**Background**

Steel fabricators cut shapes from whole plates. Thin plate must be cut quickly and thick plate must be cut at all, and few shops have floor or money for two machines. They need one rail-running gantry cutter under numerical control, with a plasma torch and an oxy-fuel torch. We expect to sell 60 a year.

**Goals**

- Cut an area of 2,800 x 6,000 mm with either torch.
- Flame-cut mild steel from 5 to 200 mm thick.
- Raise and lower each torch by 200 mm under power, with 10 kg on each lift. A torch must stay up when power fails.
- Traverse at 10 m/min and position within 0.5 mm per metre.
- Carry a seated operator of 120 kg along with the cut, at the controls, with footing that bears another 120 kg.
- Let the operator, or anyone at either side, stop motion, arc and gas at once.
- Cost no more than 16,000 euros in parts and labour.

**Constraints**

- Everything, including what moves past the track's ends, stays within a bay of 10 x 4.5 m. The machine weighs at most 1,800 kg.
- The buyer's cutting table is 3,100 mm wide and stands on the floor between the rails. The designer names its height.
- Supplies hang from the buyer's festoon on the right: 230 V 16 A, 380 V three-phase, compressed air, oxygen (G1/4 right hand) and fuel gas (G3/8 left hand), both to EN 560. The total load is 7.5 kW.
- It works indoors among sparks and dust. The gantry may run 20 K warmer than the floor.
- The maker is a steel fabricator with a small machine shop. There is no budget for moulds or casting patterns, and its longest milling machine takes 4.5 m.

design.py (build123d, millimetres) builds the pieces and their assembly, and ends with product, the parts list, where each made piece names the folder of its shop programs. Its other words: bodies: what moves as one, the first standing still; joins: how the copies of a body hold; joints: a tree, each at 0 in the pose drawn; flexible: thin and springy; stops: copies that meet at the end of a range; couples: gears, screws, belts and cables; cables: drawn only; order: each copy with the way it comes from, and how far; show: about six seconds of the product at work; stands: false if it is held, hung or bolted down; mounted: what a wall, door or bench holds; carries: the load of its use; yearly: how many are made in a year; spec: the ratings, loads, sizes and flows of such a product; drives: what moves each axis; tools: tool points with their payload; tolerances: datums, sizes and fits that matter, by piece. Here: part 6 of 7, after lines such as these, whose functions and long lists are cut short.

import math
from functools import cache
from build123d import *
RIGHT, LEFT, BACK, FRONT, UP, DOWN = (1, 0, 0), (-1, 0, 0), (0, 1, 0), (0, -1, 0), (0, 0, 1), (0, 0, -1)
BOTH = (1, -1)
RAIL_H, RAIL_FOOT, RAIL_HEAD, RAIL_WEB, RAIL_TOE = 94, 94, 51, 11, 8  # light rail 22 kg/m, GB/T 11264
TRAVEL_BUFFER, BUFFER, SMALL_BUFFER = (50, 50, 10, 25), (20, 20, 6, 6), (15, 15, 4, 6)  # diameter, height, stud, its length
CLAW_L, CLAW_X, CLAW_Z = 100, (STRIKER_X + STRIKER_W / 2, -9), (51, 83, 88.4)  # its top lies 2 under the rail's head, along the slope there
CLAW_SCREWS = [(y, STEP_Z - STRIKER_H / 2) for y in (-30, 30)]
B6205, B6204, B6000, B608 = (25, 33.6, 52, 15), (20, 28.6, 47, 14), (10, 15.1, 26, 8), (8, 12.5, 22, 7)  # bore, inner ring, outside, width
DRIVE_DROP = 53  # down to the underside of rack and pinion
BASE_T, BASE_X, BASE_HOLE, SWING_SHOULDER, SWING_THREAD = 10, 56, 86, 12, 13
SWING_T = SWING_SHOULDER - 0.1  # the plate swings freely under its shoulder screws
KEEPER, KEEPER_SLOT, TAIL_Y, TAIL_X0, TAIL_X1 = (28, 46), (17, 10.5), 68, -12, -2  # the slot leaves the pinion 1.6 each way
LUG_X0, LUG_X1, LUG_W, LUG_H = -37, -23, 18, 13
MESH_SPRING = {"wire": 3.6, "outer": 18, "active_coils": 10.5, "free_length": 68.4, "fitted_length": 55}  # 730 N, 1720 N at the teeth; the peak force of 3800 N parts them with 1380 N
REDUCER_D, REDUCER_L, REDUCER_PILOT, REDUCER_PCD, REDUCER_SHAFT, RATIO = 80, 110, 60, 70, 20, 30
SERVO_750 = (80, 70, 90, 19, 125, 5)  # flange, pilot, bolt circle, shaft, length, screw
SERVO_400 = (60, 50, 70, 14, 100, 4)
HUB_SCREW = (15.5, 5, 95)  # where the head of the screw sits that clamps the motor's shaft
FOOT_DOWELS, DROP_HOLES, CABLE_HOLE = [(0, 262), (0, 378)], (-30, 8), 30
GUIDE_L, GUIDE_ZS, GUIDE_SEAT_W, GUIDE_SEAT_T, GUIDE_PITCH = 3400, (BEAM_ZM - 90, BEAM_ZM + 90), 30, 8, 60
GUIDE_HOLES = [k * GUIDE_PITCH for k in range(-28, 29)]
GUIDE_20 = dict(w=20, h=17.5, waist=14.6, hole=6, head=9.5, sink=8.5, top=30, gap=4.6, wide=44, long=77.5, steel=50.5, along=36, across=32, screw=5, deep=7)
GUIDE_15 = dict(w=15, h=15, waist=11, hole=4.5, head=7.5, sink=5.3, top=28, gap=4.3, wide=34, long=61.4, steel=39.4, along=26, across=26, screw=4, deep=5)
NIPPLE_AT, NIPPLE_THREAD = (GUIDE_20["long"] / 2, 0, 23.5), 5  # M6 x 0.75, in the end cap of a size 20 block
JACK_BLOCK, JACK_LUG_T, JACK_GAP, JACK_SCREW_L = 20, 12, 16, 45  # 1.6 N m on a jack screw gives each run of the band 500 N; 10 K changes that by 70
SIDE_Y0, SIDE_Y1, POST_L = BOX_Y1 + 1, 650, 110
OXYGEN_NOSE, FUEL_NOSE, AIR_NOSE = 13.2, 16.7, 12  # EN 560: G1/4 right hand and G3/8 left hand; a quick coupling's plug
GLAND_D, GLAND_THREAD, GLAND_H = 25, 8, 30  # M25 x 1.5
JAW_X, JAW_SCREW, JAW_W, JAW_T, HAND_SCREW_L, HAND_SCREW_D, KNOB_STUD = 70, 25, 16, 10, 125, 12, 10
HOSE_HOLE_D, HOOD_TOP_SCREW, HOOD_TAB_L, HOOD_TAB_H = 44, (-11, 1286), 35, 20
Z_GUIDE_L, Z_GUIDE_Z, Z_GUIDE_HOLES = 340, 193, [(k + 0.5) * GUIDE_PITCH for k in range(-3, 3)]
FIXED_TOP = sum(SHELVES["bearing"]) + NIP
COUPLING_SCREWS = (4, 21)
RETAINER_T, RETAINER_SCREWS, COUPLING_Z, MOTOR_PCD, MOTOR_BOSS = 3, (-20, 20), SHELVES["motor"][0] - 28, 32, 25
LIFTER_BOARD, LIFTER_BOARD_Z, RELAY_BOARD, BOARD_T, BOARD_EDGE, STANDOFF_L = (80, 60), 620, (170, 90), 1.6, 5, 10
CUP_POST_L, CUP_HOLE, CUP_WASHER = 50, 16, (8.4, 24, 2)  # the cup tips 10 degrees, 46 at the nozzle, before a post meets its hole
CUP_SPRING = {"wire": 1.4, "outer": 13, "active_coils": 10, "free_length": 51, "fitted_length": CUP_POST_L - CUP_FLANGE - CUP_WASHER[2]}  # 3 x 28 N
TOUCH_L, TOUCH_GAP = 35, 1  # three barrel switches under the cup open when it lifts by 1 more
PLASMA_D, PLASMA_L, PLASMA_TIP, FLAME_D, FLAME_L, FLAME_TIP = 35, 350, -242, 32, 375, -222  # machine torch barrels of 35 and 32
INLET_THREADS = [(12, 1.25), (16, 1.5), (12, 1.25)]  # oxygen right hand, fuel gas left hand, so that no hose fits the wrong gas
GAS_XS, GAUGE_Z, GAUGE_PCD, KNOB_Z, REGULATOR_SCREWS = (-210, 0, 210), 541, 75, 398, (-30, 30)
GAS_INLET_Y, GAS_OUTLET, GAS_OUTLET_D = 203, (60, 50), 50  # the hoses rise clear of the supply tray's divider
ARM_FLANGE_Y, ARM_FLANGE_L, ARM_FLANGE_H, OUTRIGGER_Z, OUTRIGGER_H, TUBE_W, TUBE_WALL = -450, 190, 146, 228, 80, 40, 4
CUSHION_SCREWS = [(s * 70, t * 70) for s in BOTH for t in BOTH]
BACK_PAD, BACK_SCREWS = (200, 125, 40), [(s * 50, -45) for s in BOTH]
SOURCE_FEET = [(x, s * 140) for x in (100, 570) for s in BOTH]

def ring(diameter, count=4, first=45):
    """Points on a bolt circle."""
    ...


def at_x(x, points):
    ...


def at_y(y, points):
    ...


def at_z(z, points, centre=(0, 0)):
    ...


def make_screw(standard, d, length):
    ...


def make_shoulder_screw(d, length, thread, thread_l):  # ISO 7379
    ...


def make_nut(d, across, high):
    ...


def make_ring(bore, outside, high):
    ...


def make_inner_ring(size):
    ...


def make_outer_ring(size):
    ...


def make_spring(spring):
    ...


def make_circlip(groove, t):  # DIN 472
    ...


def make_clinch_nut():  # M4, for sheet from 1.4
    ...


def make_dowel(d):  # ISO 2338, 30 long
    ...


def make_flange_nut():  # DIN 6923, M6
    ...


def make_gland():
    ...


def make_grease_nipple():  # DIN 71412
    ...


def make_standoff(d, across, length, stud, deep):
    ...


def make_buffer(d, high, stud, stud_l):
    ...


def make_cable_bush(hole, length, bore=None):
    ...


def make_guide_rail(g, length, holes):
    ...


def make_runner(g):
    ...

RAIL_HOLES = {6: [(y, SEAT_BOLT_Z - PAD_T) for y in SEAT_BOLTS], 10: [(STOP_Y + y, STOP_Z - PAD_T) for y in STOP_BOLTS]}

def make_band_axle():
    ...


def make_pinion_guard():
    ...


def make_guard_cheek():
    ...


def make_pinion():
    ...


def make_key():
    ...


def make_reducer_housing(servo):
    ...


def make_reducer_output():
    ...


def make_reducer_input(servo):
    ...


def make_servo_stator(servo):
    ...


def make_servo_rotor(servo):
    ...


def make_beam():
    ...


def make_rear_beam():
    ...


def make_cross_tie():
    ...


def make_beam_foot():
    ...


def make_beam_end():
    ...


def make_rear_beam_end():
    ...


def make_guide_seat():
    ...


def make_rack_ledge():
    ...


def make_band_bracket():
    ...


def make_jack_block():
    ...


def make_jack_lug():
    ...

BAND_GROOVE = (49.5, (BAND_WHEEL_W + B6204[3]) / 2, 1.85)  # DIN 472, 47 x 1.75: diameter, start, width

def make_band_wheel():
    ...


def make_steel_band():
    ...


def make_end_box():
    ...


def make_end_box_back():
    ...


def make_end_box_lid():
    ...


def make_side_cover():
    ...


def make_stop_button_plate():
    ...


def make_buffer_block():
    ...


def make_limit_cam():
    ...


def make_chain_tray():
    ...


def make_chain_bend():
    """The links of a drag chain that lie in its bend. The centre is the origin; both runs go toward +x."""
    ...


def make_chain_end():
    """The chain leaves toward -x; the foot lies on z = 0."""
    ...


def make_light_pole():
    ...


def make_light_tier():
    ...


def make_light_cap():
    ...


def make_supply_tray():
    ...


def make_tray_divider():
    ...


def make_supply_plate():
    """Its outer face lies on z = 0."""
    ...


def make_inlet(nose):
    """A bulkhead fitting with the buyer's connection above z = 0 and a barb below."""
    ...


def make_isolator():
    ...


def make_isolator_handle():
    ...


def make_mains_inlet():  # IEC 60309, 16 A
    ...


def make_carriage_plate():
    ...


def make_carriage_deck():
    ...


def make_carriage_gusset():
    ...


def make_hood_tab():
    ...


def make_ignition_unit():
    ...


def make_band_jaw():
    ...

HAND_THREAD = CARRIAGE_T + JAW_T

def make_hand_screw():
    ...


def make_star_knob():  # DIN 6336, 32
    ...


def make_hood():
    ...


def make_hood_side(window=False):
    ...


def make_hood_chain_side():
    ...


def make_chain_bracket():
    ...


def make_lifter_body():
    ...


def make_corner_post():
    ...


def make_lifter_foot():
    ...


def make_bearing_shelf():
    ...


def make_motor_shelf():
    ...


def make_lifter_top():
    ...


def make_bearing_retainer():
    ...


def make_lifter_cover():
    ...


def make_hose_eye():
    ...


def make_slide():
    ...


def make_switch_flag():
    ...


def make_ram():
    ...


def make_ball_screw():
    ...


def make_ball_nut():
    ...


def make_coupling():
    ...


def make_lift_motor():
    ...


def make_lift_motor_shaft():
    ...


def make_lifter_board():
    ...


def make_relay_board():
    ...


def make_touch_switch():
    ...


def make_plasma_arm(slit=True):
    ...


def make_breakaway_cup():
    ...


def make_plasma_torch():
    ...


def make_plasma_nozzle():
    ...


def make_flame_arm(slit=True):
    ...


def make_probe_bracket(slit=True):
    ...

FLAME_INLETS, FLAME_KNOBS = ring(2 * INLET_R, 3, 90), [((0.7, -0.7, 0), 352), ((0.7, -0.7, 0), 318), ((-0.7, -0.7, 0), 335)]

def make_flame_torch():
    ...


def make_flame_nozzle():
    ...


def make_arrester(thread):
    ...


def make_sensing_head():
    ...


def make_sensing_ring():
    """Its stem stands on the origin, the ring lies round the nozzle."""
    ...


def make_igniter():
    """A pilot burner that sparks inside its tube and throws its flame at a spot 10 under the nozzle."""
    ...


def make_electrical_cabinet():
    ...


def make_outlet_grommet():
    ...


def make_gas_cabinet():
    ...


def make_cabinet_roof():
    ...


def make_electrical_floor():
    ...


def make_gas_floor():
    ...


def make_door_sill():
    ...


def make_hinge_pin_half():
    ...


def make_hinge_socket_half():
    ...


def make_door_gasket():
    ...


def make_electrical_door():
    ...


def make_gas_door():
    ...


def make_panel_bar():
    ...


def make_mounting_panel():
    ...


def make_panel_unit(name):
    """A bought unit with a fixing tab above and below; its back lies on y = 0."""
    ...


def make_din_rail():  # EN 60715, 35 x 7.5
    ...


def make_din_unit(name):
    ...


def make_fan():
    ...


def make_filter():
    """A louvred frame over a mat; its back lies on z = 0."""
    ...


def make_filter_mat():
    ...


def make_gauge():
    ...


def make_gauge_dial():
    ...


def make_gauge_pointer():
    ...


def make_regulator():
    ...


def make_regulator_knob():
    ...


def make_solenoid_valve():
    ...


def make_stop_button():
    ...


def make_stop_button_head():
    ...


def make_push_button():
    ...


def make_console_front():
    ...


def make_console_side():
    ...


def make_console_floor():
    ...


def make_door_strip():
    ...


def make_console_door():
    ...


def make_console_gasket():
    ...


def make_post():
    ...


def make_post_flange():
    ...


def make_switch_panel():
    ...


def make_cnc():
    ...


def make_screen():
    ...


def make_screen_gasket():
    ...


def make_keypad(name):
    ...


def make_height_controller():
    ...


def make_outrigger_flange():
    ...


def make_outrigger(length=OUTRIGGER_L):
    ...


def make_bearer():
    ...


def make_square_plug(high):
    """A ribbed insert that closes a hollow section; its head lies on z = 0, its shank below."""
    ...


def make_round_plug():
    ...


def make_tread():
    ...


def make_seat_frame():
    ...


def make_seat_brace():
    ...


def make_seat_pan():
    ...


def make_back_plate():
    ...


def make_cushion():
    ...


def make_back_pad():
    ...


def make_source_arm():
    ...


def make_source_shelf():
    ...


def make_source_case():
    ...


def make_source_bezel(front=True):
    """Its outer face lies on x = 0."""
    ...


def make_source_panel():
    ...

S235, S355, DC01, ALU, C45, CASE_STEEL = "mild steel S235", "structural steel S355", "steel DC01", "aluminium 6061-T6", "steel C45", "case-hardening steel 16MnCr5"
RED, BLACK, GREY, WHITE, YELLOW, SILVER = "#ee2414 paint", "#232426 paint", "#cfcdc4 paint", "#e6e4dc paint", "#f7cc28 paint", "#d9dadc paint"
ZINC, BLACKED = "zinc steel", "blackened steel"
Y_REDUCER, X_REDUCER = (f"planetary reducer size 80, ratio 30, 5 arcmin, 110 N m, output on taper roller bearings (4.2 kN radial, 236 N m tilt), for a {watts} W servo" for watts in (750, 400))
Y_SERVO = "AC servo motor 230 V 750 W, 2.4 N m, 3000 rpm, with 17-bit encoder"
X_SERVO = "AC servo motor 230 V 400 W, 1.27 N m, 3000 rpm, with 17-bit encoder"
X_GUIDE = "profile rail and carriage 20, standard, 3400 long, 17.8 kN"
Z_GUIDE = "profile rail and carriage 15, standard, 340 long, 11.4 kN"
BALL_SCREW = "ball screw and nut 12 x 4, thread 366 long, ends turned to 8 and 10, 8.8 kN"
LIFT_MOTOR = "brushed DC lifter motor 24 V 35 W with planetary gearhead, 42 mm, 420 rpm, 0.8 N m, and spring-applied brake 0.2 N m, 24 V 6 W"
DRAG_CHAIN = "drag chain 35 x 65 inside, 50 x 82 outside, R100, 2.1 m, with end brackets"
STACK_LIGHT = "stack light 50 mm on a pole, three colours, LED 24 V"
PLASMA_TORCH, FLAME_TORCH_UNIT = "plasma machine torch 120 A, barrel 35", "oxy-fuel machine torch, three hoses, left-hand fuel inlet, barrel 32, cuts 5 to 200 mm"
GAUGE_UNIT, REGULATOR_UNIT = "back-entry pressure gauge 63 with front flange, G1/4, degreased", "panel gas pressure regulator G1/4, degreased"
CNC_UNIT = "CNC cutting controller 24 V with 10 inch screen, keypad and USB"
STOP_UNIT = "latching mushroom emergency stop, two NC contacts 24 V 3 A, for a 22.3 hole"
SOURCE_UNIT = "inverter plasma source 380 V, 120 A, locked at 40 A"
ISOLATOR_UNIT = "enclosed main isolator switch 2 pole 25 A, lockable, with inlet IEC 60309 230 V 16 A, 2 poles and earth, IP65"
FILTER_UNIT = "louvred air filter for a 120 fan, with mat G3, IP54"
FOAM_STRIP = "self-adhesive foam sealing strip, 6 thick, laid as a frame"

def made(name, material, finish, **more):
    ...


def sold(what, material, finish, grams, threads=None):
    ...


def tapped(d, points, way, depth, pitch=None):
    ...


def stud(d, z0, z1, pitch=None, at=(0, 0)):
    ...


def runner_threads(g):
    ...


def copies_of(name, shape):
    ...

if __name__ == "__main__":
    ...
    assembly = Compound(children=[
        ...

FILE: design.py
        *copies_of("Mesh spring", make_spring(MESH_SPRING)),  # Mesh spring
        *copies_of("Spring washer", make_ring(6.4, 18, 1.6)),  # Spring washer
        *copies_of("Spring screw", make_screw("ISO4762", 6, 90)),  # Spring screw
        *copies_of("Spring lock nut", make_nut(6, 10, 5.2)),  # Spring lock nut
        *copies_of("Pinion guard", make_pinion_guard()),  # Pinion guard
        *copies_of("Guard cheek", make_guard_cheek()),  # Guard cheek
        *copies_of("Guard screw", make_screw("ISO7380", 5, 10)),  # Guard screw
        *copies_of("Y reducer housing", make_reducer_housing(SERVO_750)),  # Y reducer housing
        *copies_of("Y reducer output", make_reducer_output()),  # Y reducer output
        *copies_of("Y reducer input", make_reducer_input(SERVO_750)),  # Y reducer input
        *copies_of("Y servo stator", make_servo_stator(SERVO_750)),  # Y servo stator
        *copies_of("Y servo rotor", make_servo_rotor(SERVO_750)),  # Y servo rotor
        *copies_of("Y servo screw", make_screw("ISO4762", 5, 16)),  # Y servo screw
        *copies_of("X reducer housing", make_reducer_housing(SERVO_400)),  # X reducer housing
        *copies_of("X reducer output", make_reducer_output()),  # X reducer output
        *copies_of("X reducer input", make_reducer_input(SERVO_400)),  # X reducer input
        *copies_of("X servo stator", make_servo_stator(SERVO_400)),  # X servo stator
        *copies_of("X servo rotor", make_servo_rotor(SERVO_400)),  # X servo rotor
        *copies_of("X servo screw", make_screw("ISO4762", 4, 16)),  # X servo screw
        *copies_of("Hub screw", make_screw("ISO4762", 5, 16)),  # Hub screw
        *copies_of("Reducer screw", make_screw("ISO4762", 6, 20)),  # Reducer screw
        *copies_of("Pinion key", make_key()),  # Pinion key
        *copies_of("Pinion", make_pinion()),  # Pinion
        *copies_of("Pinion washer", make_ring(8.4, 24, 2)),  # Pinion washer
        *copies_of("Pinion screw with thread lock", make_screw("ISO7380", 8, 16)),  # Pinion screw with thread lock
        *copies_of("Beam", make_beam()),  # Beam
        *copies_of("Rear beam", make_rear_beam()),  # Rear beam
        *copies_of("Cross tie", make_cross_tie()),  # Cross tie
        *copies_of("Beam foot", make_beam_foot()),  # Beam foot
        *copies_of("Beam end", make_beam_end()),  # Beam end
        *copies_of("Rear beam end", make_rear_beam_end()),  # Rear beam end
        *copies_of("Guide seat", make_guide_seat()),  # Guide seat
        *copies_of("Rack ledge", make_rack_ledge()),  # Rack ledge
        *copies_of("Band bracket", make_band_bracket()),  # Band bracket
        *copies_of("Beam dowel", make_dowel(10)),  # Beam dowel
        *copies_of("Beam bolt", make_screw("ISO4762", 12, 45)),  # Beam bolt
        *copies_of("Cross guide", make_guide_rail(GUIDE_20, GUIDE_L, GUIDE_HOLES)),  # Cross guide
        *copies_of("Cross guide screw", make_screw("ISO4762", 5, 16)),  # Cross guide screw
        *copies_of("Cross guide block", make_runner(GUIDE_20)),  # Cross guide block
        *copies_of("Grease nipple", make_grease_nipple()),  # Grease nipple
        *copies_of("Buffer block", make_buffer_block()),  # Buffer block
        *copies_of("Buffer block screw", make_screw("ISO4762", 6, 60)),  # Buffer block screw
        *copies_of("Buffer", make_buffer(*BUFFER)),  # Buffer
        *copies_of("Limit cam", make_limit_cam()),  # Limit cam
        *copies_of("Limit cam screw", make_screw("ISO4762", 5, 12)),  # Limit cam screw
        *copies_of("Band axle", make_band_axle()),  # Band axle
        *copies_of("Band wheel", make_band_wheel()),  # Band wheel
        *copies_of("Band bearing inner", make_inner_ring(B6204)),  # Band bearing inner
        *copies_of("Band bearing outer", make_outer_ring(B6204)),  # Band bearing outer
        *copies_of("Band circlip", make_circlip(BAND_GROOVE[0], 1.75)),  # Band circlip
        *copies_of("Band axle screw", make_screw("ISO10642", 8, 80)),  # Band axle screw
        *copies_of("Band axle nut", make_nut(8, 13, 6.8)),  # Band axle nut
        *copies_of("Jack block", make_jack_block()),  # Jack block
        *copies_of("Jack lug", make_jack_lug()),  # Jack lug
        *copies_of("Jack screw", make_screw("ISO4017", 8, JACK_SCREW_L)),  # Jack screw
        *copies_of("Jack lock nut", make_nut(8, 13, 6.8)),  # Jack lock nut
        *copies_of("Steel band", make_steel_band()),  # Steel band
        *copies_of("End box", make_end_box()),  # End box
        *copies_of("End box back", make_end_box_back()),  # End box back
        *copies_of("End box lid", make_end_box_lid()),  # End box lid
        *copies_of("End box screw", make_screw("ISO7380", 6, 8)),  # End box screw
        *copies_of("Side cover post", make_standoff(6, 12, POST_L, 8, 12)),  # Side cover post
        *copies_of("Side cover", make_side_cover()),  # Side cover
        *copies_of("Stop button plate", make_stop_button_plate()),  # Stop button plate
        *copies_of("Side cover screw", make_screw("ISO7380", 6, 12)),  # Side cover screw
        *copies_of("Chain tray", make_chain_tray()),  # Chain tray
        *copies_of("Drag chain bend", make_chain_bend()),  # Drag chain bend
        *copies_of("Drag chain end", make_chain_end()),  # Drag chain end
        *copies_of("Chain screw", make_screw("ISO7380", 5, 12)),  # Chain screw
        *copies_of("Chain nut", make_nut(5, 8, 4.7)),  # Chain nut
        *copies_of("Stack light pole", make_light_pole()),  # Stack light pole
        *copies_of("Green lamp", make_light_tier()),  # Green lamp
        *copies_of("Amber lamp", make_light_tier()),  # Amber lamp
        *copies_of("Red lamp", make_light_tier()),  # Red lamp
        *copies_of("Stack light cap", make_light_cap()),  # Stack light cap
        *copies_of("Stack light screw", make_screw("ISO7380", 5, 12)),  # Stack light screw
        *copies_of("Supply tray", make_supply_tray()),  # Supply tray
        *copies_of("Tray divider", make_tray_divider()),  # Tray divider
        *copies_of("Supply plate", make_supply_plate()),  # Supply plate
        *copies_of("Oxygen inlet", make_inlet(OXYGEN_NOSE)),  # Oxygen inlet
        *copies_of("Fuel inlet", make_inlet(FUEL_NOSE)),  # Fuel inlet
        *copies_of("Air inlet", make_inlet(AIR_NOSE)),  # Air inlet
        *copies_of("Inlet nut", make_nut(16, 24, 8)),  # Inlet nut
        *copies_of("Isolator", make_isolator()),  # Isolator
        *copies_of("Isolator handle", make_isolator_handle()),  # Isolator handle
        *copies_of("Mains inlet", make_mains_inlet()),  # Mains inlet
        *copies_of("Isolator screw", make_screw("ISO4762", 5, 12)),  # Isolator screw
        *copies_of("Gland", make_gland()),  # Gland
        *copies_of("Ignition unit", make_ignition_unit()),  # Ignition unit
        *copies_of("Ignition screw", make_screw("ISO4762", 4, 10)),  # Ignition screw
        *copies_of("Carriage plate", make_carriage_plate()),  # Carriage plate
        *copies_of("Carriage deck", make_carriage_deck()),  # Carriage deck
        *copies_of("Carriage gusset", make_carriage_gusset()),  # Carriage gusset
        *copies_of("Hood tab", make_hood_tab()),  # Hood tab
        *copies_of("Carriage screw", make_screw("ISO10642", 5, 16)),  # Carriage screw
        *copies_of("Band jaw", make_band_jaw()),  # Band jaw
        *copies_of("Jaw screw", make_screw("ISO4762", 6, 20)),  # Jaw screw
        *copies_of("Hand screw", make_hand_screw()),  # Hand screw
        *copies_of("Star knob with thread lock", make_star_knob()),  # Star knob with thread lock
        *copies_of("Hood", make_hood()),  # Hood
        *copies_of("Hood side", make_hood_side()),  # Hood side
        *copies_of("Hood chain side", make_hood_chain_side()),  # Hood chain side
        *copies_of("Chain bracket", make_chain_bracket()),  # Chain bracket
        *copies_of("Hood grommet", make_cable_bush(HOSE_HOLE_D, 4)),  # Hood grommet
        *copies_of("Hood screw", make_screw("ISO7380", 5, 10)),  # Hood screw
        *copies_of("Lifter body", make_lifter_body()),  # Lifter body
        *copies_of("Lifter screw", make_screw("ISO4762", 6, 20)),  # Lifter screw
        *copies_of("Corner post", make_corner_post()),  # Corner post
        *copies_of("Lifter foot", make_lifter_foot()),  # Lifter foot
        *copies_of("Bearing shelf", make_bearing_shelf()),  # Bearing shelf
        *copies_of("Motor shelf", make_motor_shelf()),  # Motor shelf
        *copies_of("Lifter top", make_lifter_top()),  # Lifter top
        *copies_of("Shelf screw", make_screw("ISO7380", 4, 16)),  # Shelf screw
        *copies_of("Corner post screw", make_screw("ISO7380", 4, 16)),  # Corner post screw
        *copies_of("Lift guide", make_guide_rail(GUIDE_15, Z_GUIDE_L, Z_GUIDE_HOLES)),  # Lift guide
        *copies_of("Lift guide screw", make_screw("ISO4762", 4, 16)),  # Lift guide screw
        *copies_of("Lift guide block", make_runner(GUIDE_15)),  # Lift guide block
        *copies_of("Slide", make_slide()),  # Slide
        *copies_of("Slide screw", make_screw("ISO4762", 4, 50)),  # Slide screw
        *copies_of("Switch flag", make_switch_flag()),  # Switch flag
        *copies_of("Flag screw", make_screw("ISO10642", 5, 20)),  # Flag screw
        *copies_of("Ram", make_ram()),  # Ram
        *copies_of("Ram screw with thread lock", make_screw("ISO4762", 8, 60)),  # Ram screw with thread lock
        *copies_of("Ball screw", make_ball_screw()),  # Ball screw
        *copies_of("Ball nut", make_ball_nut()),  # Ball nut
        *copies_of("Ball nut screw", make_screw("ISO4762", 4, 20)),  # Ball nut screw
        *copies_of("Fixed bearing inner", make_inner_ring(B6000)),  # Fixed bearing inner
        *copies_of("Fixed bearing outer", make_outer_ring(B6000)),  # Fixed bearing outer
        *copies_of("Floating bearing inner", make_inner_ring(B608)),  # Floating bearing inner
        *copies_of("Floating bearing outer", make_outer_ring(B608)),  # Floating bearing outer
        *copies_of("Bearing nut with thread lock", make_nut(10, 16, 5)),  # Bearing nut with thread lock
        *copies_of("Bearing retainer", make_bearing_retainer()),  # Bearing retainer
        *copies_of("Retainer screw", make_screw("ISO4762", 4, 10)),  # Retainer screw
        *copies_of("Coupling", make_coupling()),  # Coupling
        *copies_of("Coupling screw with thread lock", make_screw("ISO4026", 4, 6)),  # Coupling screw with thread lock
        *copies_of("Lift motor", make_lift_motor()),  # Lift motor
        *copies_of("Lift motor shaft", make_lift_motor_shaft()),  # Lift motor shaft
        *copies_of("Lift motor screw", make_screw("ISO4762", 4, 14)),  # Lift motor screw
        *copies_of("Lift buffer", make_buffer(*SMALL_BUFFER)),  # Lift buffer
        *copies_of("Board post", make_standoff(3, 5.5, STANDOFF_L, 6, 6)),  # Board post
        *copies_of("Lifter board", make_lifter_board()),  # Lifter board
        *copies_of("Relay board", make_relay_board()),  # Relay board
        *copies_of("Board screw", make_screw("ISO4762", 3, 6)),  # Board screw
        *copies_of("Lifter cover", make_lifter_cover()),  # Lifter cover
        *copies_of("Lifter cover screw", make_screw("ISO7380", 4, 10)),  # Lifter cover screw
        *copies_of("Hose eye", make_hose_eye()),  # Hose eye
        *copies_of("Hose eye nut", make_nut(5, 8, 4.7)),  # Hose eye nut
        *copies_of("Plasma arm", make_plasma_arm()),  # Plasma arm
        *copies_of("Flame arm", make_flame_arm()),  # Flame arm
        *copies_of("Arm clamp screw", make_screw("ISO4762", 6, 25)),  # Arm clamp screw
        *copies_of("Breakaway cup", make_breakaway_cup()),  # Breakaway cup
        *copies_of("Breakaway washer", make_ring(*CUP_WASHER)),  # Breakaway washer
        *copies_of("Breakaway spring", make_spring(CUP_SPRING)),  # Breakaway spring
        *copies_of("Breakaway screw with thread lock", make_shoulder_screw(8, CUP_POST_L, 6, 11)),  # Breakaway screw with thread lock
        *copies_of("Touch switch", make_touch_switch()),  # Touch switch
        *copies_of("Touch switch nut", make_nut(8, 13, 4)),  # Touch switch nut
        *copies_of("Torch set screw", make_screw("ISO4026", 8, 16)),  # Torch set screw
        *copies_of("Plasma torch", make_plasma_torch()),  # Plasma torch
        *copies_of("Plasma nozzle", make_plasma_nozzle()),  # Plasma nozzle
        *copies_of("Flame torch", make_flame_torch()),  # Flame torch
        *copies_of("Flame nozzle", make_flame_nozzle()),  # Flame nozzle
        *copies_of("Oxygen flashback arrester", make_arrester(INLET_THREADS[0][0])),  # Oxygen flashback arrester
        *copies_of("Fuel flashback arrester", make_arrester(INLET_THREADS[1][0])),  # Fuel flashback arrester
        *copies_of("Probe bracket", make_probe_bracket()),  # Probe bracket
        *copies_of("Sensing ring", make_sensing_ring()),  # Sensing ring
        *copies_of("Sensing head", make_sensing_head()),  # Sensing head
        *copies_of("Sensing head screw", make_screw("ISO4762", 4, 30)),  # Sensing head screw
        *copies_of("Igniter", make_igniter()),  # Igniter
        *copies_of("Probe set screw", make_screw("ISO4026", 5, 8)),  # Probe set screw
        *copies_of("Electrical cabinet", make_electrical_cabinet()),  # Electrical cabinet
        *copies_of("Gas cabinet", make_gas_cabinet()),  # Gas cabinet
        *copies_of("Electrical floor", make_electrical_floor()),  # Electrical floor
        *copies_of("Gas floor", make_gas_floor()),  # Gas floor
        *copies_of("Cabinet roof", make_cabinet_roof()),  # Cabinet roof
        *copies_of("Door sill", make_door_sill()),  # Door sill
        *copies_of("Hinge pin half", make_hinge_pin_half()),  # Hinge pin half
        *copies_of("Hinge socket half", make_hinge_socket_half()),  # Hinge socket half
        *copies_of("Cabinet bolt with thread lock", make_screw("ISO4762", 6, 12)),  # Cabinet bolt with thread lock
        *copies_of("Sealing bush", make_cable_bush(CABLE_HOLE, 11, 5)),  # Sealing bush
        *copies_of("Hose grommet", make_cable_bush(GAS_OUTLET_D, 4)),  # Hose grommet
        *copies_of("Outlet grommet", make_outlet_grommet()),  # Outlet grommet
        *copies_of("Earth washer", make_ring(6.4, 11, 0.7)),  # Earth washer
        *copies_of("Earth screw", make_screw("ISO7380", 6, 16)),  # Earth screw
        *copies_of("Earth nut", make_flange_nut()),  # Earth nut
        *copies_of("Clinch nut", make_clinch_nut()),  # Clinch nut
        *copies_of("Cable bush", make_cable_bush(CABLE_HOLE, 11)),  # Cable bush
        *copies_of("Electrical door", make_electrical_door()),  # Electrical door
        *copies_of("Gas door", make_gas_door()),  # Gas door
        *copies_of("Door gasket", make_door_gasket()),  # Door gasket
        *copies_of("Door screw", make_screw("ISO7380", 4, 12)),  # Door screw
        *copies_of("Panel bar", make_panel_bar()),  # Panel bar
        *copies_of("Mounting panel", make_mounting_panel()),  # Mounting panel
        *copies_of("Panel screw", make_screw("ISO4762", 6, 12)),  # Panel screw
        *copies_of("Servo drive", make_panel_unit("Servo drive")),  # Servo drive
        *copies_of("Power supply", make_panel_unit("Power supply")),  # Power supply
        *copies_of("Mains filter", make_panel_unit("Mains filter")),  # Mains filter
        *copies_of("Earth bar", make_panel_unit("Earth bar")),  # Earth bar
        *copies_of("Unit screw", make_screw("ISO4762", 4, 6)),  # Unit screw
        *copies_of("DIN rail", make_din_rail()),  # DIN rail
        *copies_of("Circuit breaker", make_din_unit("Circuit breaker")),  # Circuit breaker
        *copies_of("Control breaker", make_din_unit("Control breaker")),  # Control breaker
        *copies_of("Contactor", make_din_unit("Contactor")),  # Contactor
        *copies_of("Safety relay", make_din_unit("Safety relay")),  # Safety relay
        *copies_of("Terminal strip", make_din_unit("Terminal strip")),  # Terminal strip
        *copies_of("Fan", make_fan()),  # Fan
        *copies_of("Filter", make_filter()),  # Filter
        *copies_of("Filter mat", make_filter_mat()),  # Filter mat
        *copies_of("Fan screw", make_screw("ISO4762", 4, 45)),  # Fan screw
        *copies_of("Filter screw", make_screw("ISO4762", 4, 20)),  # Filter screw
        *copies_of("Fan nut", make_nut(4, 7, 3.2)),  # Fan nut
        *copies_of("Gauge", make_gauge()),  # Gauge
        *copies_of("Gauge dial", make_gauge_dial()),  # Gauge dial
        *copies_of("Gauge pointer", make_gauge_pointer()),  # Gauge pointer
        *copies_of("Gauge screw", make_screw("ISO7380", 3, 8)),  # Gauge screw
        *copies_of("Gauge nut", make_nut(3, 5.5, 2.4)),  # Gauge nut
        *copies_of("Regulator", make_regulator()),  # Regulator
        *copies_of("Regulator knob", make_regulator_knob()),  # Regulator knob
        *copies_of("Regulator screw", make_screw("ISO7380", 4, 10)),  # Regulator screw
        *copies_of("Solenoid valve", make_solenoid_valve()),  # Solenoid valve
        *copies_of("Valve screw", make_screw("ISO4762", 4, 8)),  # Valve screw
        *copies_of("Post", make_post()),  # Post
        *copies_of("Post flange", make_post_flange()),  # Post flange
        *copies_of("Post screw", make_screw("ISO4762", 8, 20)),  # Post screw
        *copies_of("Console front", make_console_front()),  # Console front
        *copies_of("Console side", make_console_side()),  # Console side
        *copies_of("Console floor", make_console_floor()),  # Console floor
        *copies_of("Door strip", make_door_strip()),  # Door strip
        *copies_of("Console door", make_console_door()),  # Console door
        *copies_of("Console gasket", make_console_gasket()),  # Console gasket
        *copies_of("CNC controller", make_cnc()),  # CNC controller
        *copies_of("Screen gasket", make_screen_gasket()),  # Screen gasket
        *copies_of("CNC screen", make_screen()),  # CNC screen
        *copies_of("Letter keys", make_keypad("Letter keys")),  # Letter keys
        *copies_of("Number keys", make_keypad("Number keys")),  # Number keys
        *copies_of("Arrow keys", make_keypad("Arrow keys")),  # Arrow keys
        *copies_of("Function keys", make_keypad("Function keys")),  # Function keys
        *copies_of("CNC screw", make_screw("ISO7380", 4, 12)),  # CNC screw
        *copies_of("Switch panel", make_switch_panel()),  # Switch panel
        *copies_of("Height controller", make_height_controller()),  # Height controller
        *copies_of("Console screw", make_screw("ISO7380", 4, 10)),  # Console screw
        *copies_of("Push button", make_push_button()),  # Push button
        *copies_of("Push button nut", make_nut(16, 19, 4)),  # Push button nut
        *copies_of("Emergency stop", make_stop_button()),  # Emergency stop
        *copies_of("Emergency stop head", make_stop_button_head()),  # Emergency stop head
        *copies_of("Emergency stop nut", make_nut(22, 26, 6)),  # Emergency stop nut
        *copies_of("Outrigger flange", make_outrigger_flange()),  # Outrigger flange
        *copies_of("Outrigger bolt", make_screw("ISO4762", 8, 20)),  # Outrigger bolt
        *copies_of("Outrigger", make_outrigger()),  # Outrigger
        *copies_of("Bearer", make_bearer()),  # Bearer
        *copies_of("Tread", make_tread()),  # Tread
        *copies_of("Seat frame", make_seat_frame()),  # Seat frame
        *copies_of("Seat brace", make_seat_brace()),  # Seat brace
        *copies_of("Outrigger plug", make_square_plug(OUTRIGGER_H)),  # Outrigger plug
        *copies_of("Bearer plug", make_square_plug(TUBE_W)),  # Bearer plug
        *copies_of("Tube plug", make_round_plug()),  # Tube plug
        *copies_of("Seat pan", make_seat_pan()),  # Seat pan
        *copies_of("Back plate", make_back_plate()),  # Back plate
        *copies_of("Seat cushion", make_cushion()),  # Seat cushion
        *copies_of("Back pad", make_back_pad()),  # Back pad
        *copies_of("Cushion screw", make_screw("ISO7380", 6, 12)),  # Cushion screw
        *copies_of("Source arm", make_source_arm()),  # Source arm
        *copies_of("Source shelf", make_source_shelf()),  # Source shelf
        *copies_of("Source screw with thread lock", make_screw("ISO7380", 8, 12)),  # Source screw with thread lock
        *copies_of("Plasma source", make_source_case()),  # Plasma source
        *copies_of("Source front", make_source_bezel()),  # Source front
        *copies_of("Source back", make_source_bezel(front=False)),  # Source back
        *copies_of("Source panel", make_source_panel()),  # Source panel
    ])

product = {
    "name": "Gantry CNC plasma and flame cutter",
    "yearly": 60,
    "pieces": {
        "Rail pad": made("Rail pad", S235, ZINC),
        "Levelling screw": {"bought": "ISO4026 M10x30"},
        "Rail": sold("light rail 22 kg/m GB/T 11264, 4 m, head ground, web tapped", "rail steel", "bright steel", 89200, [t for d, points in RAIL_HOLES.items() for t in tapped(d, at_x(RAIL_WEB / 2, points), LEFT, RAIL_WEB)]),
        "Rail clamp": made("Rail clamp", S235, ZINC),
        "Clamp bolt": {"bought": "ISO4017 M10x35"},
        "Rack seat": made("Rack seat", S235, SILVER),
        "Rack seat screw": {"bought": "ISO4762 M6x16"},
        "Rack": sold("gear rack module 2, 24 x 24 x 1005, teeth induction hardened to 55 HRC and ground, quality 6, ends cut for joining, with screw and pin holes", "steel C45, hardened", "dark grey steel", 4100),
        "Rack screw": {"bought": "ISO7380 M6x30"},
        "Rack dowel": sold("slotted spring pin ISO 8752 6 x 30, heavy duty, 26.04 kN", "spring steel", "oiled spring steel", 3.945),
        "End stop": made("End stop", S235, ZINC),
        "End stop screw": {"bought": "ISO4762 M10x80"},
        "Travel buffer": sold("cellular crane buffer 50 x 50 on a steel plate, one stud M10, 150 J, 16 kN", "polyurethane foam", "black rubber", 95, stud(TRAVEL_BUFFER[2], 0, -TRAVEL_BUFFER[3])),
        "Seat side": made("Seat side", S235, RED),
        "Source side": made("Source side", S235, RED),
        "Truck web": made("Truck web", S235, RED),
        "Truck floor": made("Truck floor", S235, RED),
        "Striker": made("Striker", S235, RED),
        "Rail claw": made("Rail claw", S235, ZINC, threads=tapped(10, at_x(CLAW_X[0], CLAW_SCREWS), RIGHT, CLAW_X[1] - CLAW_X[0])),
        "Claw screw": {"bought": "ISO4762 M10x65"},
        "Console deck": made("Console deck", S235, RED),
        "Rear deck": made("Rear deck", S235, RED),
        "Front deck": made("Front deck", S235, RED),
        "Pedestal wall": made("Pedestal wall", S235, RED),
        "Pedestal cap": made("Pedestal cap", S235, RED),
        "Nose": made("Nose", S235, YELLOW),
        "Cover rib": made("Cover rib", S235, RED),
        "Roller plate": made("Roller plate", S235, RED),
        "Drive base": made("Drive base", S235, RED),
        "Truck cover": made("Truck cover", DC01, BLACK),
        "Truck cover screw": {"bought": "ISO7380 M4x10", "finish": "zinc steel"},
        "Axle": made("Axle", "alloy steel 42CrMo4", BLACKED),
        "Wheel": made("Wheel", C45, "ground steel"),
        "Wheel bearing inner": sold("sealed ball bearing 6205-2RS", "bearing steel", "ground steel", 45),
        "Wheel bearing outer": sold("sealed ball bearing 6205-2RS", "bearing steel", "ground steel", 83),
        "Wheel circlip": sold("bore circlip DIN 472 52 x 2", "spring steel", "blackened steel", 9) | {"flexible": True},
        "Axle washer": sold("large washer ISO7093 M10, 30 x 2.5", "steel", "zinc steel", 12),
        "Axle screw with thread lock": {"bought": "ISO4762 M10x20"},
        "Roller bush": made("Roller bush", C45, BLACKED),
        "Eccentric bush": made("Eccentric bush", C45, BLACKED),
        "Guide roller inner": sold("sealed track roller bearing LR204-2RS, 20 x 52 x 14", "bearing steel", "ground steel", 37),
        "Guide roller outer": sold("sealed track roller bearing LR204-2RS, 20 x 52 x 14", "bearing steel", "ground steel", 115),
        "Roller cap": made("Roller cap", C45, BLACKED),
        "Roller screw": {"bought": "ISO10642 M8x40"},
        "Wiper": made("Wiper", "rubber NBR", "black rubber"),
        "Wiper plate": made("Wiper plate", S235, ZINC),
        "Wiper screw": {"bought": "ISO4762 M5x16"},
        "Travel switch": sold("inductive proximity switch 24 V NPN, flat, side sensing, 5 mm range", "PBT", "orange plastic", 20),
        "Limit switch": sold("inductive proximity switch 24 V NPN, flat, top sensing, 5 mm range", "PBT", "orange plastic", 20),
        "Limit switch screw": {"bought": "ISO7380 M3x18"},
        "Spring lug": made("Spring lug", S235, BLACK, threads=tapped(6, [(LUG_X0, TAIL_Y, -SWING_T / 2)], RIGHT, LUG_X1 - LUG_X0)),
        "Swing plate": made("Swing plate", S235, BLACKED),
        "Swing screw with thread lock": sold("shoulder screw 10 x 12, M8, ISO 7379", "steel 12.9", "blackened steel", 20, stud(8, -SWING_SHOULDER, -SWING_SHOULDER - SWING_THREAD)),
        "Mesh spring": made("Mesh spring", "spring steel", BLACKED),
        "Spring washer": sold("large washer ISO7093 M6, 18 x 1.6", "steel", "zinc steel", 2.8),
        "Spring screw": {"bought": "ISO4762 M6x90"},
        "Spring lock nut": {"bought": "ISO4032 M6"},
        "Pinion guard": made("Pinion guard", DC01, BLACK),
        "Guard cheek": made("Guard cheek", DC01, BLACK),
        "Guard screw": {"bought": "ISO7380 M5x10"},
        "Y reducer housing": sold(Y_REDUCER, "steel and aluminium", "grey steel", 1900, tapped(6, at_z(0, ring(REDUCER_PCD)), UP, 11) + tapped(SERVO_750[5], at_z(REDUCER_L, ring(SERVO_750[2])), DOWN, 12)),
        "Y reducer output": sold(Y_REDUCER, "steel", "steel", 850, tapped(8, [(0, 0, 0.5 - DRIVE_DROP)], UP, 17)),
        "Y reducer input": sold(Y_REDUCER, "steel", "steel", 250, tapped(5, [(HUB_SCREW[0], -0.75, HUB_SCREW[2])], FRONT, 12)),
        "Y servo stator": sold(Y_SERVO, "aluminium, iron and copper", "black paint", 1900),
        "Y servo rotor": sold(Y_SERVO, "steel and magnets", "steel", 700),
        "Y servo screw": {"bought": "ISO4762 M5x16"},
        "X reducer housing": sold(X_REDUCER, "steel and aluminium", "grey steel", 1900, tapped(6, at_z(0, ring(REDUCER_PCD)), UP, 11) + tapped(SERVO_400[5], at_z(REDUCER_L, ring(SERVO_400[2])), DOWN, 12)),
        "X reducer output": sold(X_REDUCER, "steel", "steel", 850, tapped(8, [(0, 0, 0.5 - DRIVE_DROP)], UP, 17)),
        "X reducer input": sold(X_REDUCER, "steel", "steel", 250, tapped(5, [(HUB_SCREW[0], -0.75, HUB_SCREW[2])], FRONT, 12)),
        "X servo stator": sold(X_SERVO, "aluminium, iron and copper", "black paint", 850),
        "X servo rotor": sold(X_SERVO, "steel and magnets", "steel", 350),
        "X servo screw": {"bought": "ISO4762 M4x16"},
        "Hub screw": {"bought": "ISO4762 M5x16"},
        "Reducer screw": {"bought": "ISO4762 M6x20"},
        "Pinion key": sold("parallel key DIN6885 A 6 x 6 x 28", "steel C45", "steel", 8),
        "Pinion": made("Pinion", CASE_STEEL, "grey steel"),
        "Pinion washer": sold("large washer ISO7093 M8, 24 x 2", "steel", "zinc steel", 6),
        "Pinion screw with thread lock": {"bought": "ISO7380 M8x16"},
        "Beam": made("Beam", S235, RED),
        "Rear beam": made("Rear beam", S235, RED),
        "Cross tie": made("Cross tie", S235, RED),
        "Beam foot": made("Beam foot", S235, RED),
        "Beam end": made("Beam end", S235, RED),
        "Rear beam end": made("Rear beam end", S235, RED),
        "Guide seat": made("Guide seat", S235, RED),
        "Rack ledge": made("Rack ledge", S235, RED),
        "Band bracket": made("Band bracket", S235, RED),
        "Beam dowel": {"bought": "ISO2338 10x30"},
        "Beam bolt": {"bought": "ISO4762 M12x45"},
        "Cross guide": sold(X_GUIDE, "bearing steel", "ground steel", 7500),
        "Cross guide screw": {"bought": "ISO4762 M5x16", "finish": "blackened steel"},
        "Cross guide block": sold(X_GUIDE, "bearing steel", "ground steel", 300, runner_threads(GUIDE_20) + tapped(6, [NIPPLE_AT], LEFT, NIPPLE_THREAD + 2, 0.75)),
        "Grease nipple": sold(X_GUIDE, "steel", "zinc steel", 2, stud(6, 0, -NIPPLE_THREAD, 0.75)),
        "Buffer block": made("Buffer block", ALU, BLACK),
        "Buffer block screw": {"bought": "ISO4762 M6x60", "finish": "blackened steel"},
        "Buffer": sold("rubber buffer 20 x 20, one stud M6", "rubber NR", "black rubber", 14, stud(BUFFER[2], 0, -BUFFER[3])),
        "Limit cam": made("Limit cam", S235, BLACKED),
        "Limit cam screw": {"bought": "ISO4762 M5x12"},
        "Band axle": made("Band axle", C45, BLACKED),
        "Band wheel": made("Band wheel", ALU, "aluminium"),
        "Band bearing inner": sold("sealed ball bearing 6204-2RS", "bearing steel", "ground steel", 37),
        "Band bearing outer": sold("sealed ball bearing 6204-2RS", "bearing steel", "ground steel", 69),
        "Band circlip": sold("bore circlip DIN 472 47 x 1.75", "spring steel", "blackened steel", 7) | {"flexible": True},
        "Band axle screw": {"bought": "ISO10642 M8x80"},
        "Band axle nut": {"bought": "ISO4032 M8"},
        "Jack block": made("Jack block", S235, ZINC),
        "Jack lug": made("Jack lug", S235, RED, threads=tapped(8, [(0, 0, JACK_BLOCK / 2)], LEFT, JACK_LUG_T)),
        "Jack screw": {"bought": "ISO4017 M8x45"},
        "Jack lock nut": {"bought": "ISO4032 M8"},
        "Steel band": sold("steel belt 35 x 0.2, 7770 long, spliced after threading", "stainless spring steel 301", "brushed stainless steel", 430) | {"flexible": True},
        "End box": made("End box", DC01, BLACK),
        "End box back": made("End box back", DC01, BLACK),
        "End box lid": made("End box lid", DC01, BLACK),
        "End box screw": {"bought": "ISO7380 M6x8"},
        "Side cover post": sold("male-female hexagon standoff M6 x 110 + 8", "steel", "zinc steel", 105, stud(6, 0, -8) + tapped(6, [(0, 0, POST_L)], DOWN, 12)),
        "Side cover": made("Side cover", DC01, BLACK),
        "Stop button plate": made("Stop button plate", DC01, BLACK),
        "Side cover screw": {"bought": "ISO7380 M6x12", "finish": "zinc steel"},
        "Chain tray": made("Chain tray", DC01, RED),
        "Drag chain bend": sold(DRAG_CHAIN, "PA6-GF30", "black plastic", 2500),
        "Drag chain end": sold(DRAG_CHAIN, "PA6-GF30", "black plastic", 60),
        "Chain screw": {"bought": "ISO7380 M5x12"},
        "Chain nut": {"bought": "ISO4032 M5"},
        "Stack light pole": sold(STACK_LIGHT, "ABS and aluminium", "white plastic", 350),
        "Green lamp": sold(STACK_LIGHT, "PC", "#11884f plastic", 60),
        "Amber lamp": sold(STACK_LIGHT, "PC", "#f5a31a plastic", 60),
        "Red lamp": sold(STACK_LIGHT, "PC", "#d8281c plastic", 60),
        "Stack light cap": sold(STACK_LIGHT, "ABS", "white plastic", 15),
        "Stack light screw": {"bought": "ISO7380 M5x12"},
        "Supply tray": made("Supply tray", DC01, RED),
        "Tray divider": made("Tray divider", DC01, RED),
        "Supply plate": made("Supply plate", S235, RED),
        "Oxygen inlet": sold("bulkhead hose fitting M16 x 1.5 for oxygen, EN 560 G1/4 right hand, degreased", "brass", "brass", 70, stud(16, 0, -20, 1.5)),
        "Fuel inlet": sold("bulkhead hose fitting M16 x 1.5 for fuel gas, EN 560 G3/8 left hand, notched", "brass", "brass", 80, stud(16, 0, -20, 1.5)),
        "Air inlet": sold("bulkhead hose fitting M16 x 1.5 for air, with a quick coupling's plug", "brass", "nickel", 68, stud(16, 0, -20, 1.5)),
        "Inlet nut": {"bought": "ISO4035 M16x1.5"},
        "Isolator": sold(ISOLATOR_UNIT, "PC", "grey plastic", 520),
        "Isolator handle": sold(ISOLATOR_UNIT, "PA6", "red plastic", 35),
        "Mains inlet": sold(ISOLATOR_UNIT, "PA6", "blue plastic", 110),
        "Isolator screw": {"bought": "ISO4762 M5x12"},
        "Gland": sold("strain-relief gland M25 x 1.5, nickel-plated brass, for 10 to 17 mm, without lock nut", "brass", "nickel", 60, stud(GLAND_D, 0, -GLAND_THREAD, 1.5)),
        "Ignition unit": sold("spark ignition transformer 24 V 15 W to 10 kV, potted", "PBT and epoxy", "black plastic", 160),
        "Ignition screw": {"bought": "ISO4762 M4x10"},
        "Carriage plate": made("Carriage plate", S235, BLACK),
        "Carriage deck": made("Carriage deck", S235, BLACK),
        "Carriage gusset": made("Carriage gusset", S235, BLACK),
        "Hood tab": made("Hood tab", S235, BLACK),
        "Carriage screw": {"bought": "ISO10642 M5x16"},
        "Band jaw": made("Band jaw", S235, ZINC, threads=tapped(6, [(0, s * JAW_SCREW, 0) for s in BOTH], UP, JAW_T)),
        "Jaw screw": {"bought": "ISO4762 M6x20"},
        "Hand screw": made("Hand screw", "stainless steel 303", "stainless steel", threads=stud(6, JAW_T + 2 - HAND_THREAD, -HAND_THREAD) + stud(6, HAND_SCREW_L + 2, HAND_SCREW_L + KNOB_STUD)),
        "Star knob with thread lock": sold("star knob 32, M6 threaded bush, DIN 6336", "PA6-GF30", "black plastic", 11, tapped(6, [(0, 0, 2)], UP, 10)),
        "Hood": made("Hood", DC01, BLACK),
        "Hood side": made("Hood side", DC01, BLACK),
        "Hood chain side": made("Hood chain side", DC01, BLACK),
        "Chain bracket": made("Chain bracket", S235, BLACK),
        "Hood grommet": sold("open grommet for a 44 hole", "rubber EPDM", "black rubber", 3),
        "Hood screw": {"bought": "ISO7380 M5x10", "finish": "zinc steel"},
        "Lifter body": made("Lifter body", "aluminium 6063-T6", BLACK),
        "Lifter screw": {"bought": "ISO4762 M6x20"},
        "Corner post": made("Corner post", ALU, "aluminium"),
        "Lifter foot": made("Lifter foot", ALU, BLACK),
        "Bearing shelf": made("Bearing shelf", ALU, "aluminium"),
        "Motor shelf": made("Motor shelf", ALU, "aluminium"),
        "Lifter top": made("Lifter top", ALU, BLACK),
        "Shelf screw": {"bought": "ISO7380 M4x16", "finish": "blackened steel"},
        "Corner post screw": {"bought": "ISO7380 M4x16", "finish": "zinc steel"},

        "Lift guide": sold(Z_GUIDE, "bearing steel", "ground steel", 490),
        "Lift guide screw": {"bought": "ISO4762 M4x16"},
        "Lift guide block": sold(Z_GUIDE, "bearing steel", "ground steel", 180, runner_threads(GUIDE_15)),
        "Slide": made("Slide", ALU, "aluminium"),
        "Slide screw": {"bought": "ISO4762 M4x50"},
        "Switch flag": made("Switch flag", S235, ZINC),
        "Flag screw": {"bought": "ISO10642 M5x20"},
        "Ram": made("Ram", C45, BLACKED),
        "Ram screw with thread lock": {"bought": "ISO4762 M8x60"},
        "Ball screw": sold(BALL_SCREW, "bearing steel", "bright steel", 335, stud(10, FIXED_TOP - 1, FIXED_TOP + 10, 1)),
        "Ball nut": sold(BALL_SCREW, "bearing steel", "grey steel", 137),
        "Ball nut screw": {"bought": "ISO4762 M4x20"},
        "Fixed bearing inner": {"bought": "BEARING 6000"},
        "Fixed bearing outer": {"bought": "BEARING 6000"},
        "Floating bearing inner": {"bought": "BEARING 608"},
        "Floating bearing outer": {"bought": "BEARING 608"},
        "Bearing nut with thread lock": {"bought": "ISO4035 M10x1"},
        "Bearing retainer": made("Bearing retainer", S235, ZINC),
        "Retainer screw": {"bought": "ISO4762 M4x10"},
        "Coupling": sold("beam coupling 20 x 25 for set screws, bores 8 and 8, 2 N m", "aluminium", "aluminium", 16, tapped(4, [(0, -4, z) for z in COUPLING_SCREWS], FRONT, 6)),
        "Coupling screw with thread lock": {"bought": "ISO4026 M4x6"},
        "Lift motor": sold(LIFT_MOTOR, "steel and zinc", "grey zinc steel", 780, tapped(4, at_z(0, ring(MOTOR_PCD)), UP, 8)),
        "Lift motor shaft": sold(LIFT_MOTOR, "steel C45", "steel", 12),
        "Lift motor screw": {"bought": "ISO4762 M4x14"},
        "Lift buffer": sold("rubber buffer 15 x 15, one stud M4", "rubber NR", "black rubber", 6, stud(SMALL_BUFFER[2], 0, -SMALL_BUFFER[3])),
        "Board post": sold("male-female hexagon standoff M3 x 10 + 6", "brass", "brass", 2, stud(3, 0, -6) + tapped(3, [(0, 0, STANDOFF_L)], DOWN, 6)),
        "Lifter board": made("Lifter board", "FR4", "green plastic"),
        "Relay board": made("Relay board", "FR4", "green plastic"),
        "Board screw": {"bought": "ISO4762 M3x6"},
        "Lifter cover": made("Lifter cover", DC01, BLACK),
        "Lifter cover screw": {"bought": "ISO7380 M4x10", "finish": "blackened steel"},
        "Hose eye": made("Hose eye", "stainless steel 304", "stainless steel"),
        "Hose eye nut": {"bought": "ISO4032 M5"},
        "Plasma arm": made("Plasma arm", ALU, "aluminium"),
        "Flame arm": made("Flame arm", ALU, "aluminium"),
        "Arm clamp screw": {"bought": "ISO4762 M6x25"},
        "Breakaway cup": made("Breakaway cup", ALU, "aluminium"),
        "Breakaway washer": sold("large washer ISO7093 M8, 24 x 2", "steel", "zinc steel", 6),
        "Breakaway spring": made("Breakaway spring", "stainless steel 304", "stainless steel"),
        "Breakaway screw with thread lock": sold("shoulder screw 8 x 50, M6, ISO 7379", "steel 12.9", "zinc steel", 26, stud(6, -CUP_POST_L, -CUP_POST_L - 11)),
        "Touch switch": sold("inductive proximity switch 24 V NPN, M8 x 1, flush, factor 1, 2 mm range", "stainless steel", "stainless steel", 10, stud(8, 0, -TOUCH_L, 1)),
        "Touch switch nut": {"bought": "ISO4035 M8x1"},
        "Torch set screw": {"bought": "ISO4026 M8x16"},
        "Plasma torch": sold(PLASMA_TORCH, "brass and phenolic", "black plastic", 900),
        "Plasma nozzle": sold(PLASMA_TORCH, "copper", "copper", 220),
        "Flame torch": sold(FLAME_TORCH_UNIT, "brass", "brass", 1700, [t for at, (d, pitch) in zip(FLAME_INLETS, INLET_THREADS) for t in stud(d, FLAME_L, FLAME_L + 10, pitch, at)]),
        "Flame nozzle": sold(FLAME_TORCH_UNIT, "copper", "copper", 50),
        "Oxygen flashback arrester": sold("flashback arrester for oxygen, M12 x 1.25 right hand", "brass", "nickel", 90, tapped(12, [(0, 0, 0)], UP, 11, 1.25)),
        "Fuel flashback arrester": sold("flashback arrester for fuel gas, M16 x 1.5 left hand", "brass", "red paint", 85, tapped(16, [(0, 0, 0)], UP, 11, 1.5)),
        "Probe bracket": made("Probe bracket", ALU, "aluminium"),
        "Sensing ring": sold("capacitive height sensing ring with insulated stem", "stainless steel", "stainless steel", 170),
        "Sensing head": sold("capacitive height sensing head 24 V, coaxial input, output 0 to 10 V", "aluminium", "aluminium", 90),
        "Sensing head screw": {"bought": "ISO4762 M4x30"},
        "Igniter": sold("pilot burner for a machine torch, with gas jet and spark electrode inside", "brass and ceramic", "brass", 55),
        "Probe set screw": {"bought": "ISO4026 M5x8"},
        "Electrical cabinet": made("Electrical cabinet", DC01, GREY),
        "Gas cabinet": made("Gas cabinet", DC01, GREY),
        "Electrical floor": made("Electrical floor", S235, GREY),
        "Gas floor": made("Gas floor", S235, GREY),
        "Cabinet roof": made("Cabinet roof", DC01, GREY),
        "Door sill": made("Door sill", DC01, GREY),
        "Hinge pin half": sold("pin half of a weld-on bullet hinge 12 x 60, 30 kg a pair", S235, GREY, 32),
        "Hinge socket half": sold("socket half of a weld-on bullet hinge 12 x 60, 30 kg a pair", S235, GREY, 19),
        "Cabinet bolt with thread lock": {"bought": "ISO4762 M6x12"},
        "Sealing bush": sold("sealing grommet for a 30 hole and a cable of 5", "rubber NBR", "black rubber", 9),
        "Hose grommet": sold("open grommet for a 50 hole", "rubber EPDM", "black rubber", 3),
        "Outlet grommet": sold("oval grommet 80 x 26 with sealing lips", "rubber EPDM", "black rubber", 9),
        "Earth washer": sold("serrated lock washer DIN 6798 A 6.4", "spring steel", "zinc steel", 0.4),
        "Earth screw": {"bought": "ISO7380 M6x16"},
        "Earth nut": sold("serrated flange nut M6, class 8, zinc plated, DIN 6923", "steel", "zinc steel", 3.8, tapped(6, [(0, 0, 0)], UP, 6)),
        "Clinch nut": sold("self-clinching nut M4 with knurled shank, for a 5.4 hole", "hardened steel", "zinc steel", 0.7, tapped(4, [(0, 0, 2)], DOWN, 3.4)),
        "Cable bush": sold("push-in cable grommet for a 30 hole", "rubber EPDM", "black rubber", 3),
        "Electrical door": made("Electrical door", DC01, GREY),
        "Gas door": made("Gas door", DC01, GREY),
        "Door gasket": sold(FOAM_STRIP, "foam EPDM", "black rubber", 45),
        "Door screw": {"bought": "ISO7380 M4x12"},
        "Panel bar": made("Panel bar", S235, GREY),
        "Mounting panel": made("Mounting panel", S235, ZINC),
        "Panel screw": {"bought": "ISO4762 M6x12"},
        "Servo drive": sold("AC servo drive 230 V 750 W, 4 A, 12 A peak, step and direction, safe torque off", "aluminium and PC", "dark grey plastic", 1400),
        "Power supply": sold("switch-mode supply 230 V to 24 V DC, 6.5 A, on mounting tabs", "aluminium", "aluminium", 480),
        "Mains filter": sold("mains filter 250 V 16 A", "steel", "zinc steel", 350),
        "Earth bar": sold("earth bar with six screw terminals, 10 mm2", "brass", "brass", 150),
        "Unit screw": {"bought": "ISO4762 M4x6"},
        "DIN rail": sold("DIN rail EN 60715 35 x 7.5, 440 long", "steel", "zinc steel", 150),
        "Circuit breaker": sold("miniature circuit breaker 2 pole C16, with DIN rail clip", "PA6", "white plastic", 220),
        "Control breaker": sold("miniature circuit breaker 2 pole C6, with DIN rail clip", "PA6", "white plastic", 220),
        "Contactor": sold("contactor 3 pole 18 A with mirror contact, coil 24 V DC with diode, with DIN rail clip", "PA6", "dark grey plastic", 380),
        "Safety relay": sold("emergency stop safety relay 24 V, two channels, monitored reset, four safety contacts and a signal contact, with DIN rail clip", "PA6", "yellow plastic", 170),
        "Terminal strip": sold("double-deck rail terminals 2.5 mm2, 24 A, 64 ways with earth terminals, with DIN rail clip", "PA6", "grey plastic", 520),
        "Fan": sold("fan 120 x 25, 24 V 3 W", "PBT", "black plastic", 150),
        "Filter": sold(FILTER_UNIT, "ABS", "grey plastic", 110),
        "Filter mat": sold(FILTER_UNIT, "open-cell filter foam", "white plastic", 3),
        "Fan screw": {"bought": "ISO4762 M4x45"},
        "Filter screw": {"bought": "ISO4762 M4x20"},
        "Fan nut": {"bought": "ISO4032 M4"},
        "Gauge": sold(GAUGE_UNIT, "steel and brass", "chrome", 130),
        "Gauge dial": sold(GAUGE_UNIT, "aluminium", "white paint", 4),
        "Gauge pointer": sold(GAUGE_UNIT, "aluminium", "black paint", 0.4),
        "Gauge screw": {"bought": "ISO7380 M3x8"},
        "Gauge nut": {"bought": "ISO4032 M3"},
        "Regulator": sold(REGULATOR_UNIT, "brass", "brass", 750, tapped(4, [(0, y, 0) for y in REGULATOR_SCREWS], DOWN, 9) + tapped(12, [(0, 0, 14)], DOWN, 24)),
        "Regulator knob": sold(REGULATOR_UNIT, "PA6", "black plastic", 50, stud(12, 0, -18)),
        "Regulator screw": {"bought": "ISO7380 M4x10"},
        "Solenoid valve": sold("gas solenoid valve 2/2, G1/4, 24 V DC 8 W, closed at rest, degreased", "brass", "brass", 380),
        "Valve screw": {"bought": "ISO4762 M4x8"},
        "Post": made("Post", S235, BLACK),
        "Post flange": made("Post flange", S235, BLACK),
        "Post screw": {"bought": "ISO4762 M8x20"},
        "Console front": made("Console front", DC01, WHITE),
        "Console side": made("Console side", DC01, WHITE),
        "Console floor": made("Console floor", S235, WHITE),
        "Door strip": made("Door strip", S235, WHITE),
        "Console door": made("Console door", DC01, WHITE),
        "Console gasket": sold(FOAM_STRIP, "foam EPDM", "black rubber", 35),
        "CNC controller": sold(CNC_UNIT, "steel and ABS", "black plastic", 3600),
        "Screen gasket": sold(CNC_UNIT, "foam", "black rubber", 1),
        "CNC screen": sold(CNC_UNIT, "glass", "#23272b plastic", 250),
        "Letter keys": sold(CNC_UNIT, "polyester", "light grey plastic", 12),
        "Number keys": sold(CNC_UNIT, "polyester", "light grey plastic", 12),
        "Arrow keys": sold(CNC_UNIT, "polyester", "light grey plastic", 12),
        "Function keys": sold(CNC_UNIT, "polyester", "light grey plastic", 12),
        "CNC screw": {"bought": "ISO7380 M4x12", "finish": "blackened steel"},
        "Switch panel": made("Switch panel", DC01, BLACK),
        "Height controller": sold("arc voltage and capacitive torch height controller 24 V, 225 x 50 x 80", "steel", "black paint", 800),
        "Console screw": {"bought": "ISO7380 M4x10", "finish": "blackened steel"},
        "Push button": sold("panel push button 16 mm, 24 V 2 A", "PA6", "#c8402c plastic", 12, stud(16, 0, -14, 1)),
        "Push button nut": sold("panel nut M16 x 1", "brass", "nickel", 3, tapped(16, [(0, 0, 0)], UP, 4, 1)),
        "Emergency stop": sold(STOP_UNIT, "PA6", "black plastic", 42, stud(22, 0, -18, 1.5)),
        "Emergency stop head": sold(STOP_UNIT, "PA6", "red plastic", 10),
        "Emergency stop nut": sold("panel nut M22 x 1.5", "PA6", "grey plastic", 4, tapped(22, [(0, 0, 0)], UP, 6, 1.5)),
        "Outrigger flange": made("Outrigger flange", S235, BLACK),
        "Outrigger bolt": {"bought": "ISO4762 M8x20"},
        "Outrigger": made("Outrigger", S235, BLACK),
        "Bearer": made("Bearer", S235, BLACK),
        "Tread": made("Tread", S235, BLACK),
        "Seat frame": made("Seat frame", S355, SILVER),
        "Seat brace": made("Seat brace", S355, SILVER),
        "Outrigger plug": sold("tube plug 80 x 40", "rubber EPDM", "black rubber", 12),
        "Bearer plug": sold("tube plug 40 x 40", "rubber EPDM", "black rubber", 6),
        "Tube plug": sold("tube plug, round 22", "rubber EPDM", "black rubber", 2),
        "Seat pan": made("Seat pan", S235, SILVER),
        "Back plate": made("Back plate", S235, SILVER),
        "Seat cushion": sold("stool cushion 310, vinyl on foam and plywood, four tee nuts M6", "foam and plywood", "#e23a2e plastic", 1100, tapped(6, at_z(0, CUSHION_SCREWS), UP, 14)),
        "Back pad": sold("back rest pad 200 x 125, vinyl on foam and plywood, two tee nuts M6", "foam and plywood", "#e23a2e plastic", 300, tapped(6, at_y(0, BACK_SCREWS), BACK, 14)),
        "Cushion screw": {"bought": "ISO7380 M6x12"},
        "Source arm": made("Source arm", S235, BLACK),
        "Source shelf": made("Source shelf", S235, BLACK),
        "Source screw with thread lock": {"bought": "ISO7380 M8x12"},
        "Plasma source": sold(SOURCE_UNIT, "steel and copper", "#9aa0a6 paint", 42000, tapped(8, at_z(0, SOURCE_FEET), UP, 16)),
        "Source front": sold(SOURCE_UNIT, "ABS", "black plastic", 1500),
        "Source back": sold(SOURCE_UNIT, "ABS", "black plastic", 1400),
        "Source panel": sold(SOURCE_UNIT, "steel", "#4c5866 paint", 300),
    },
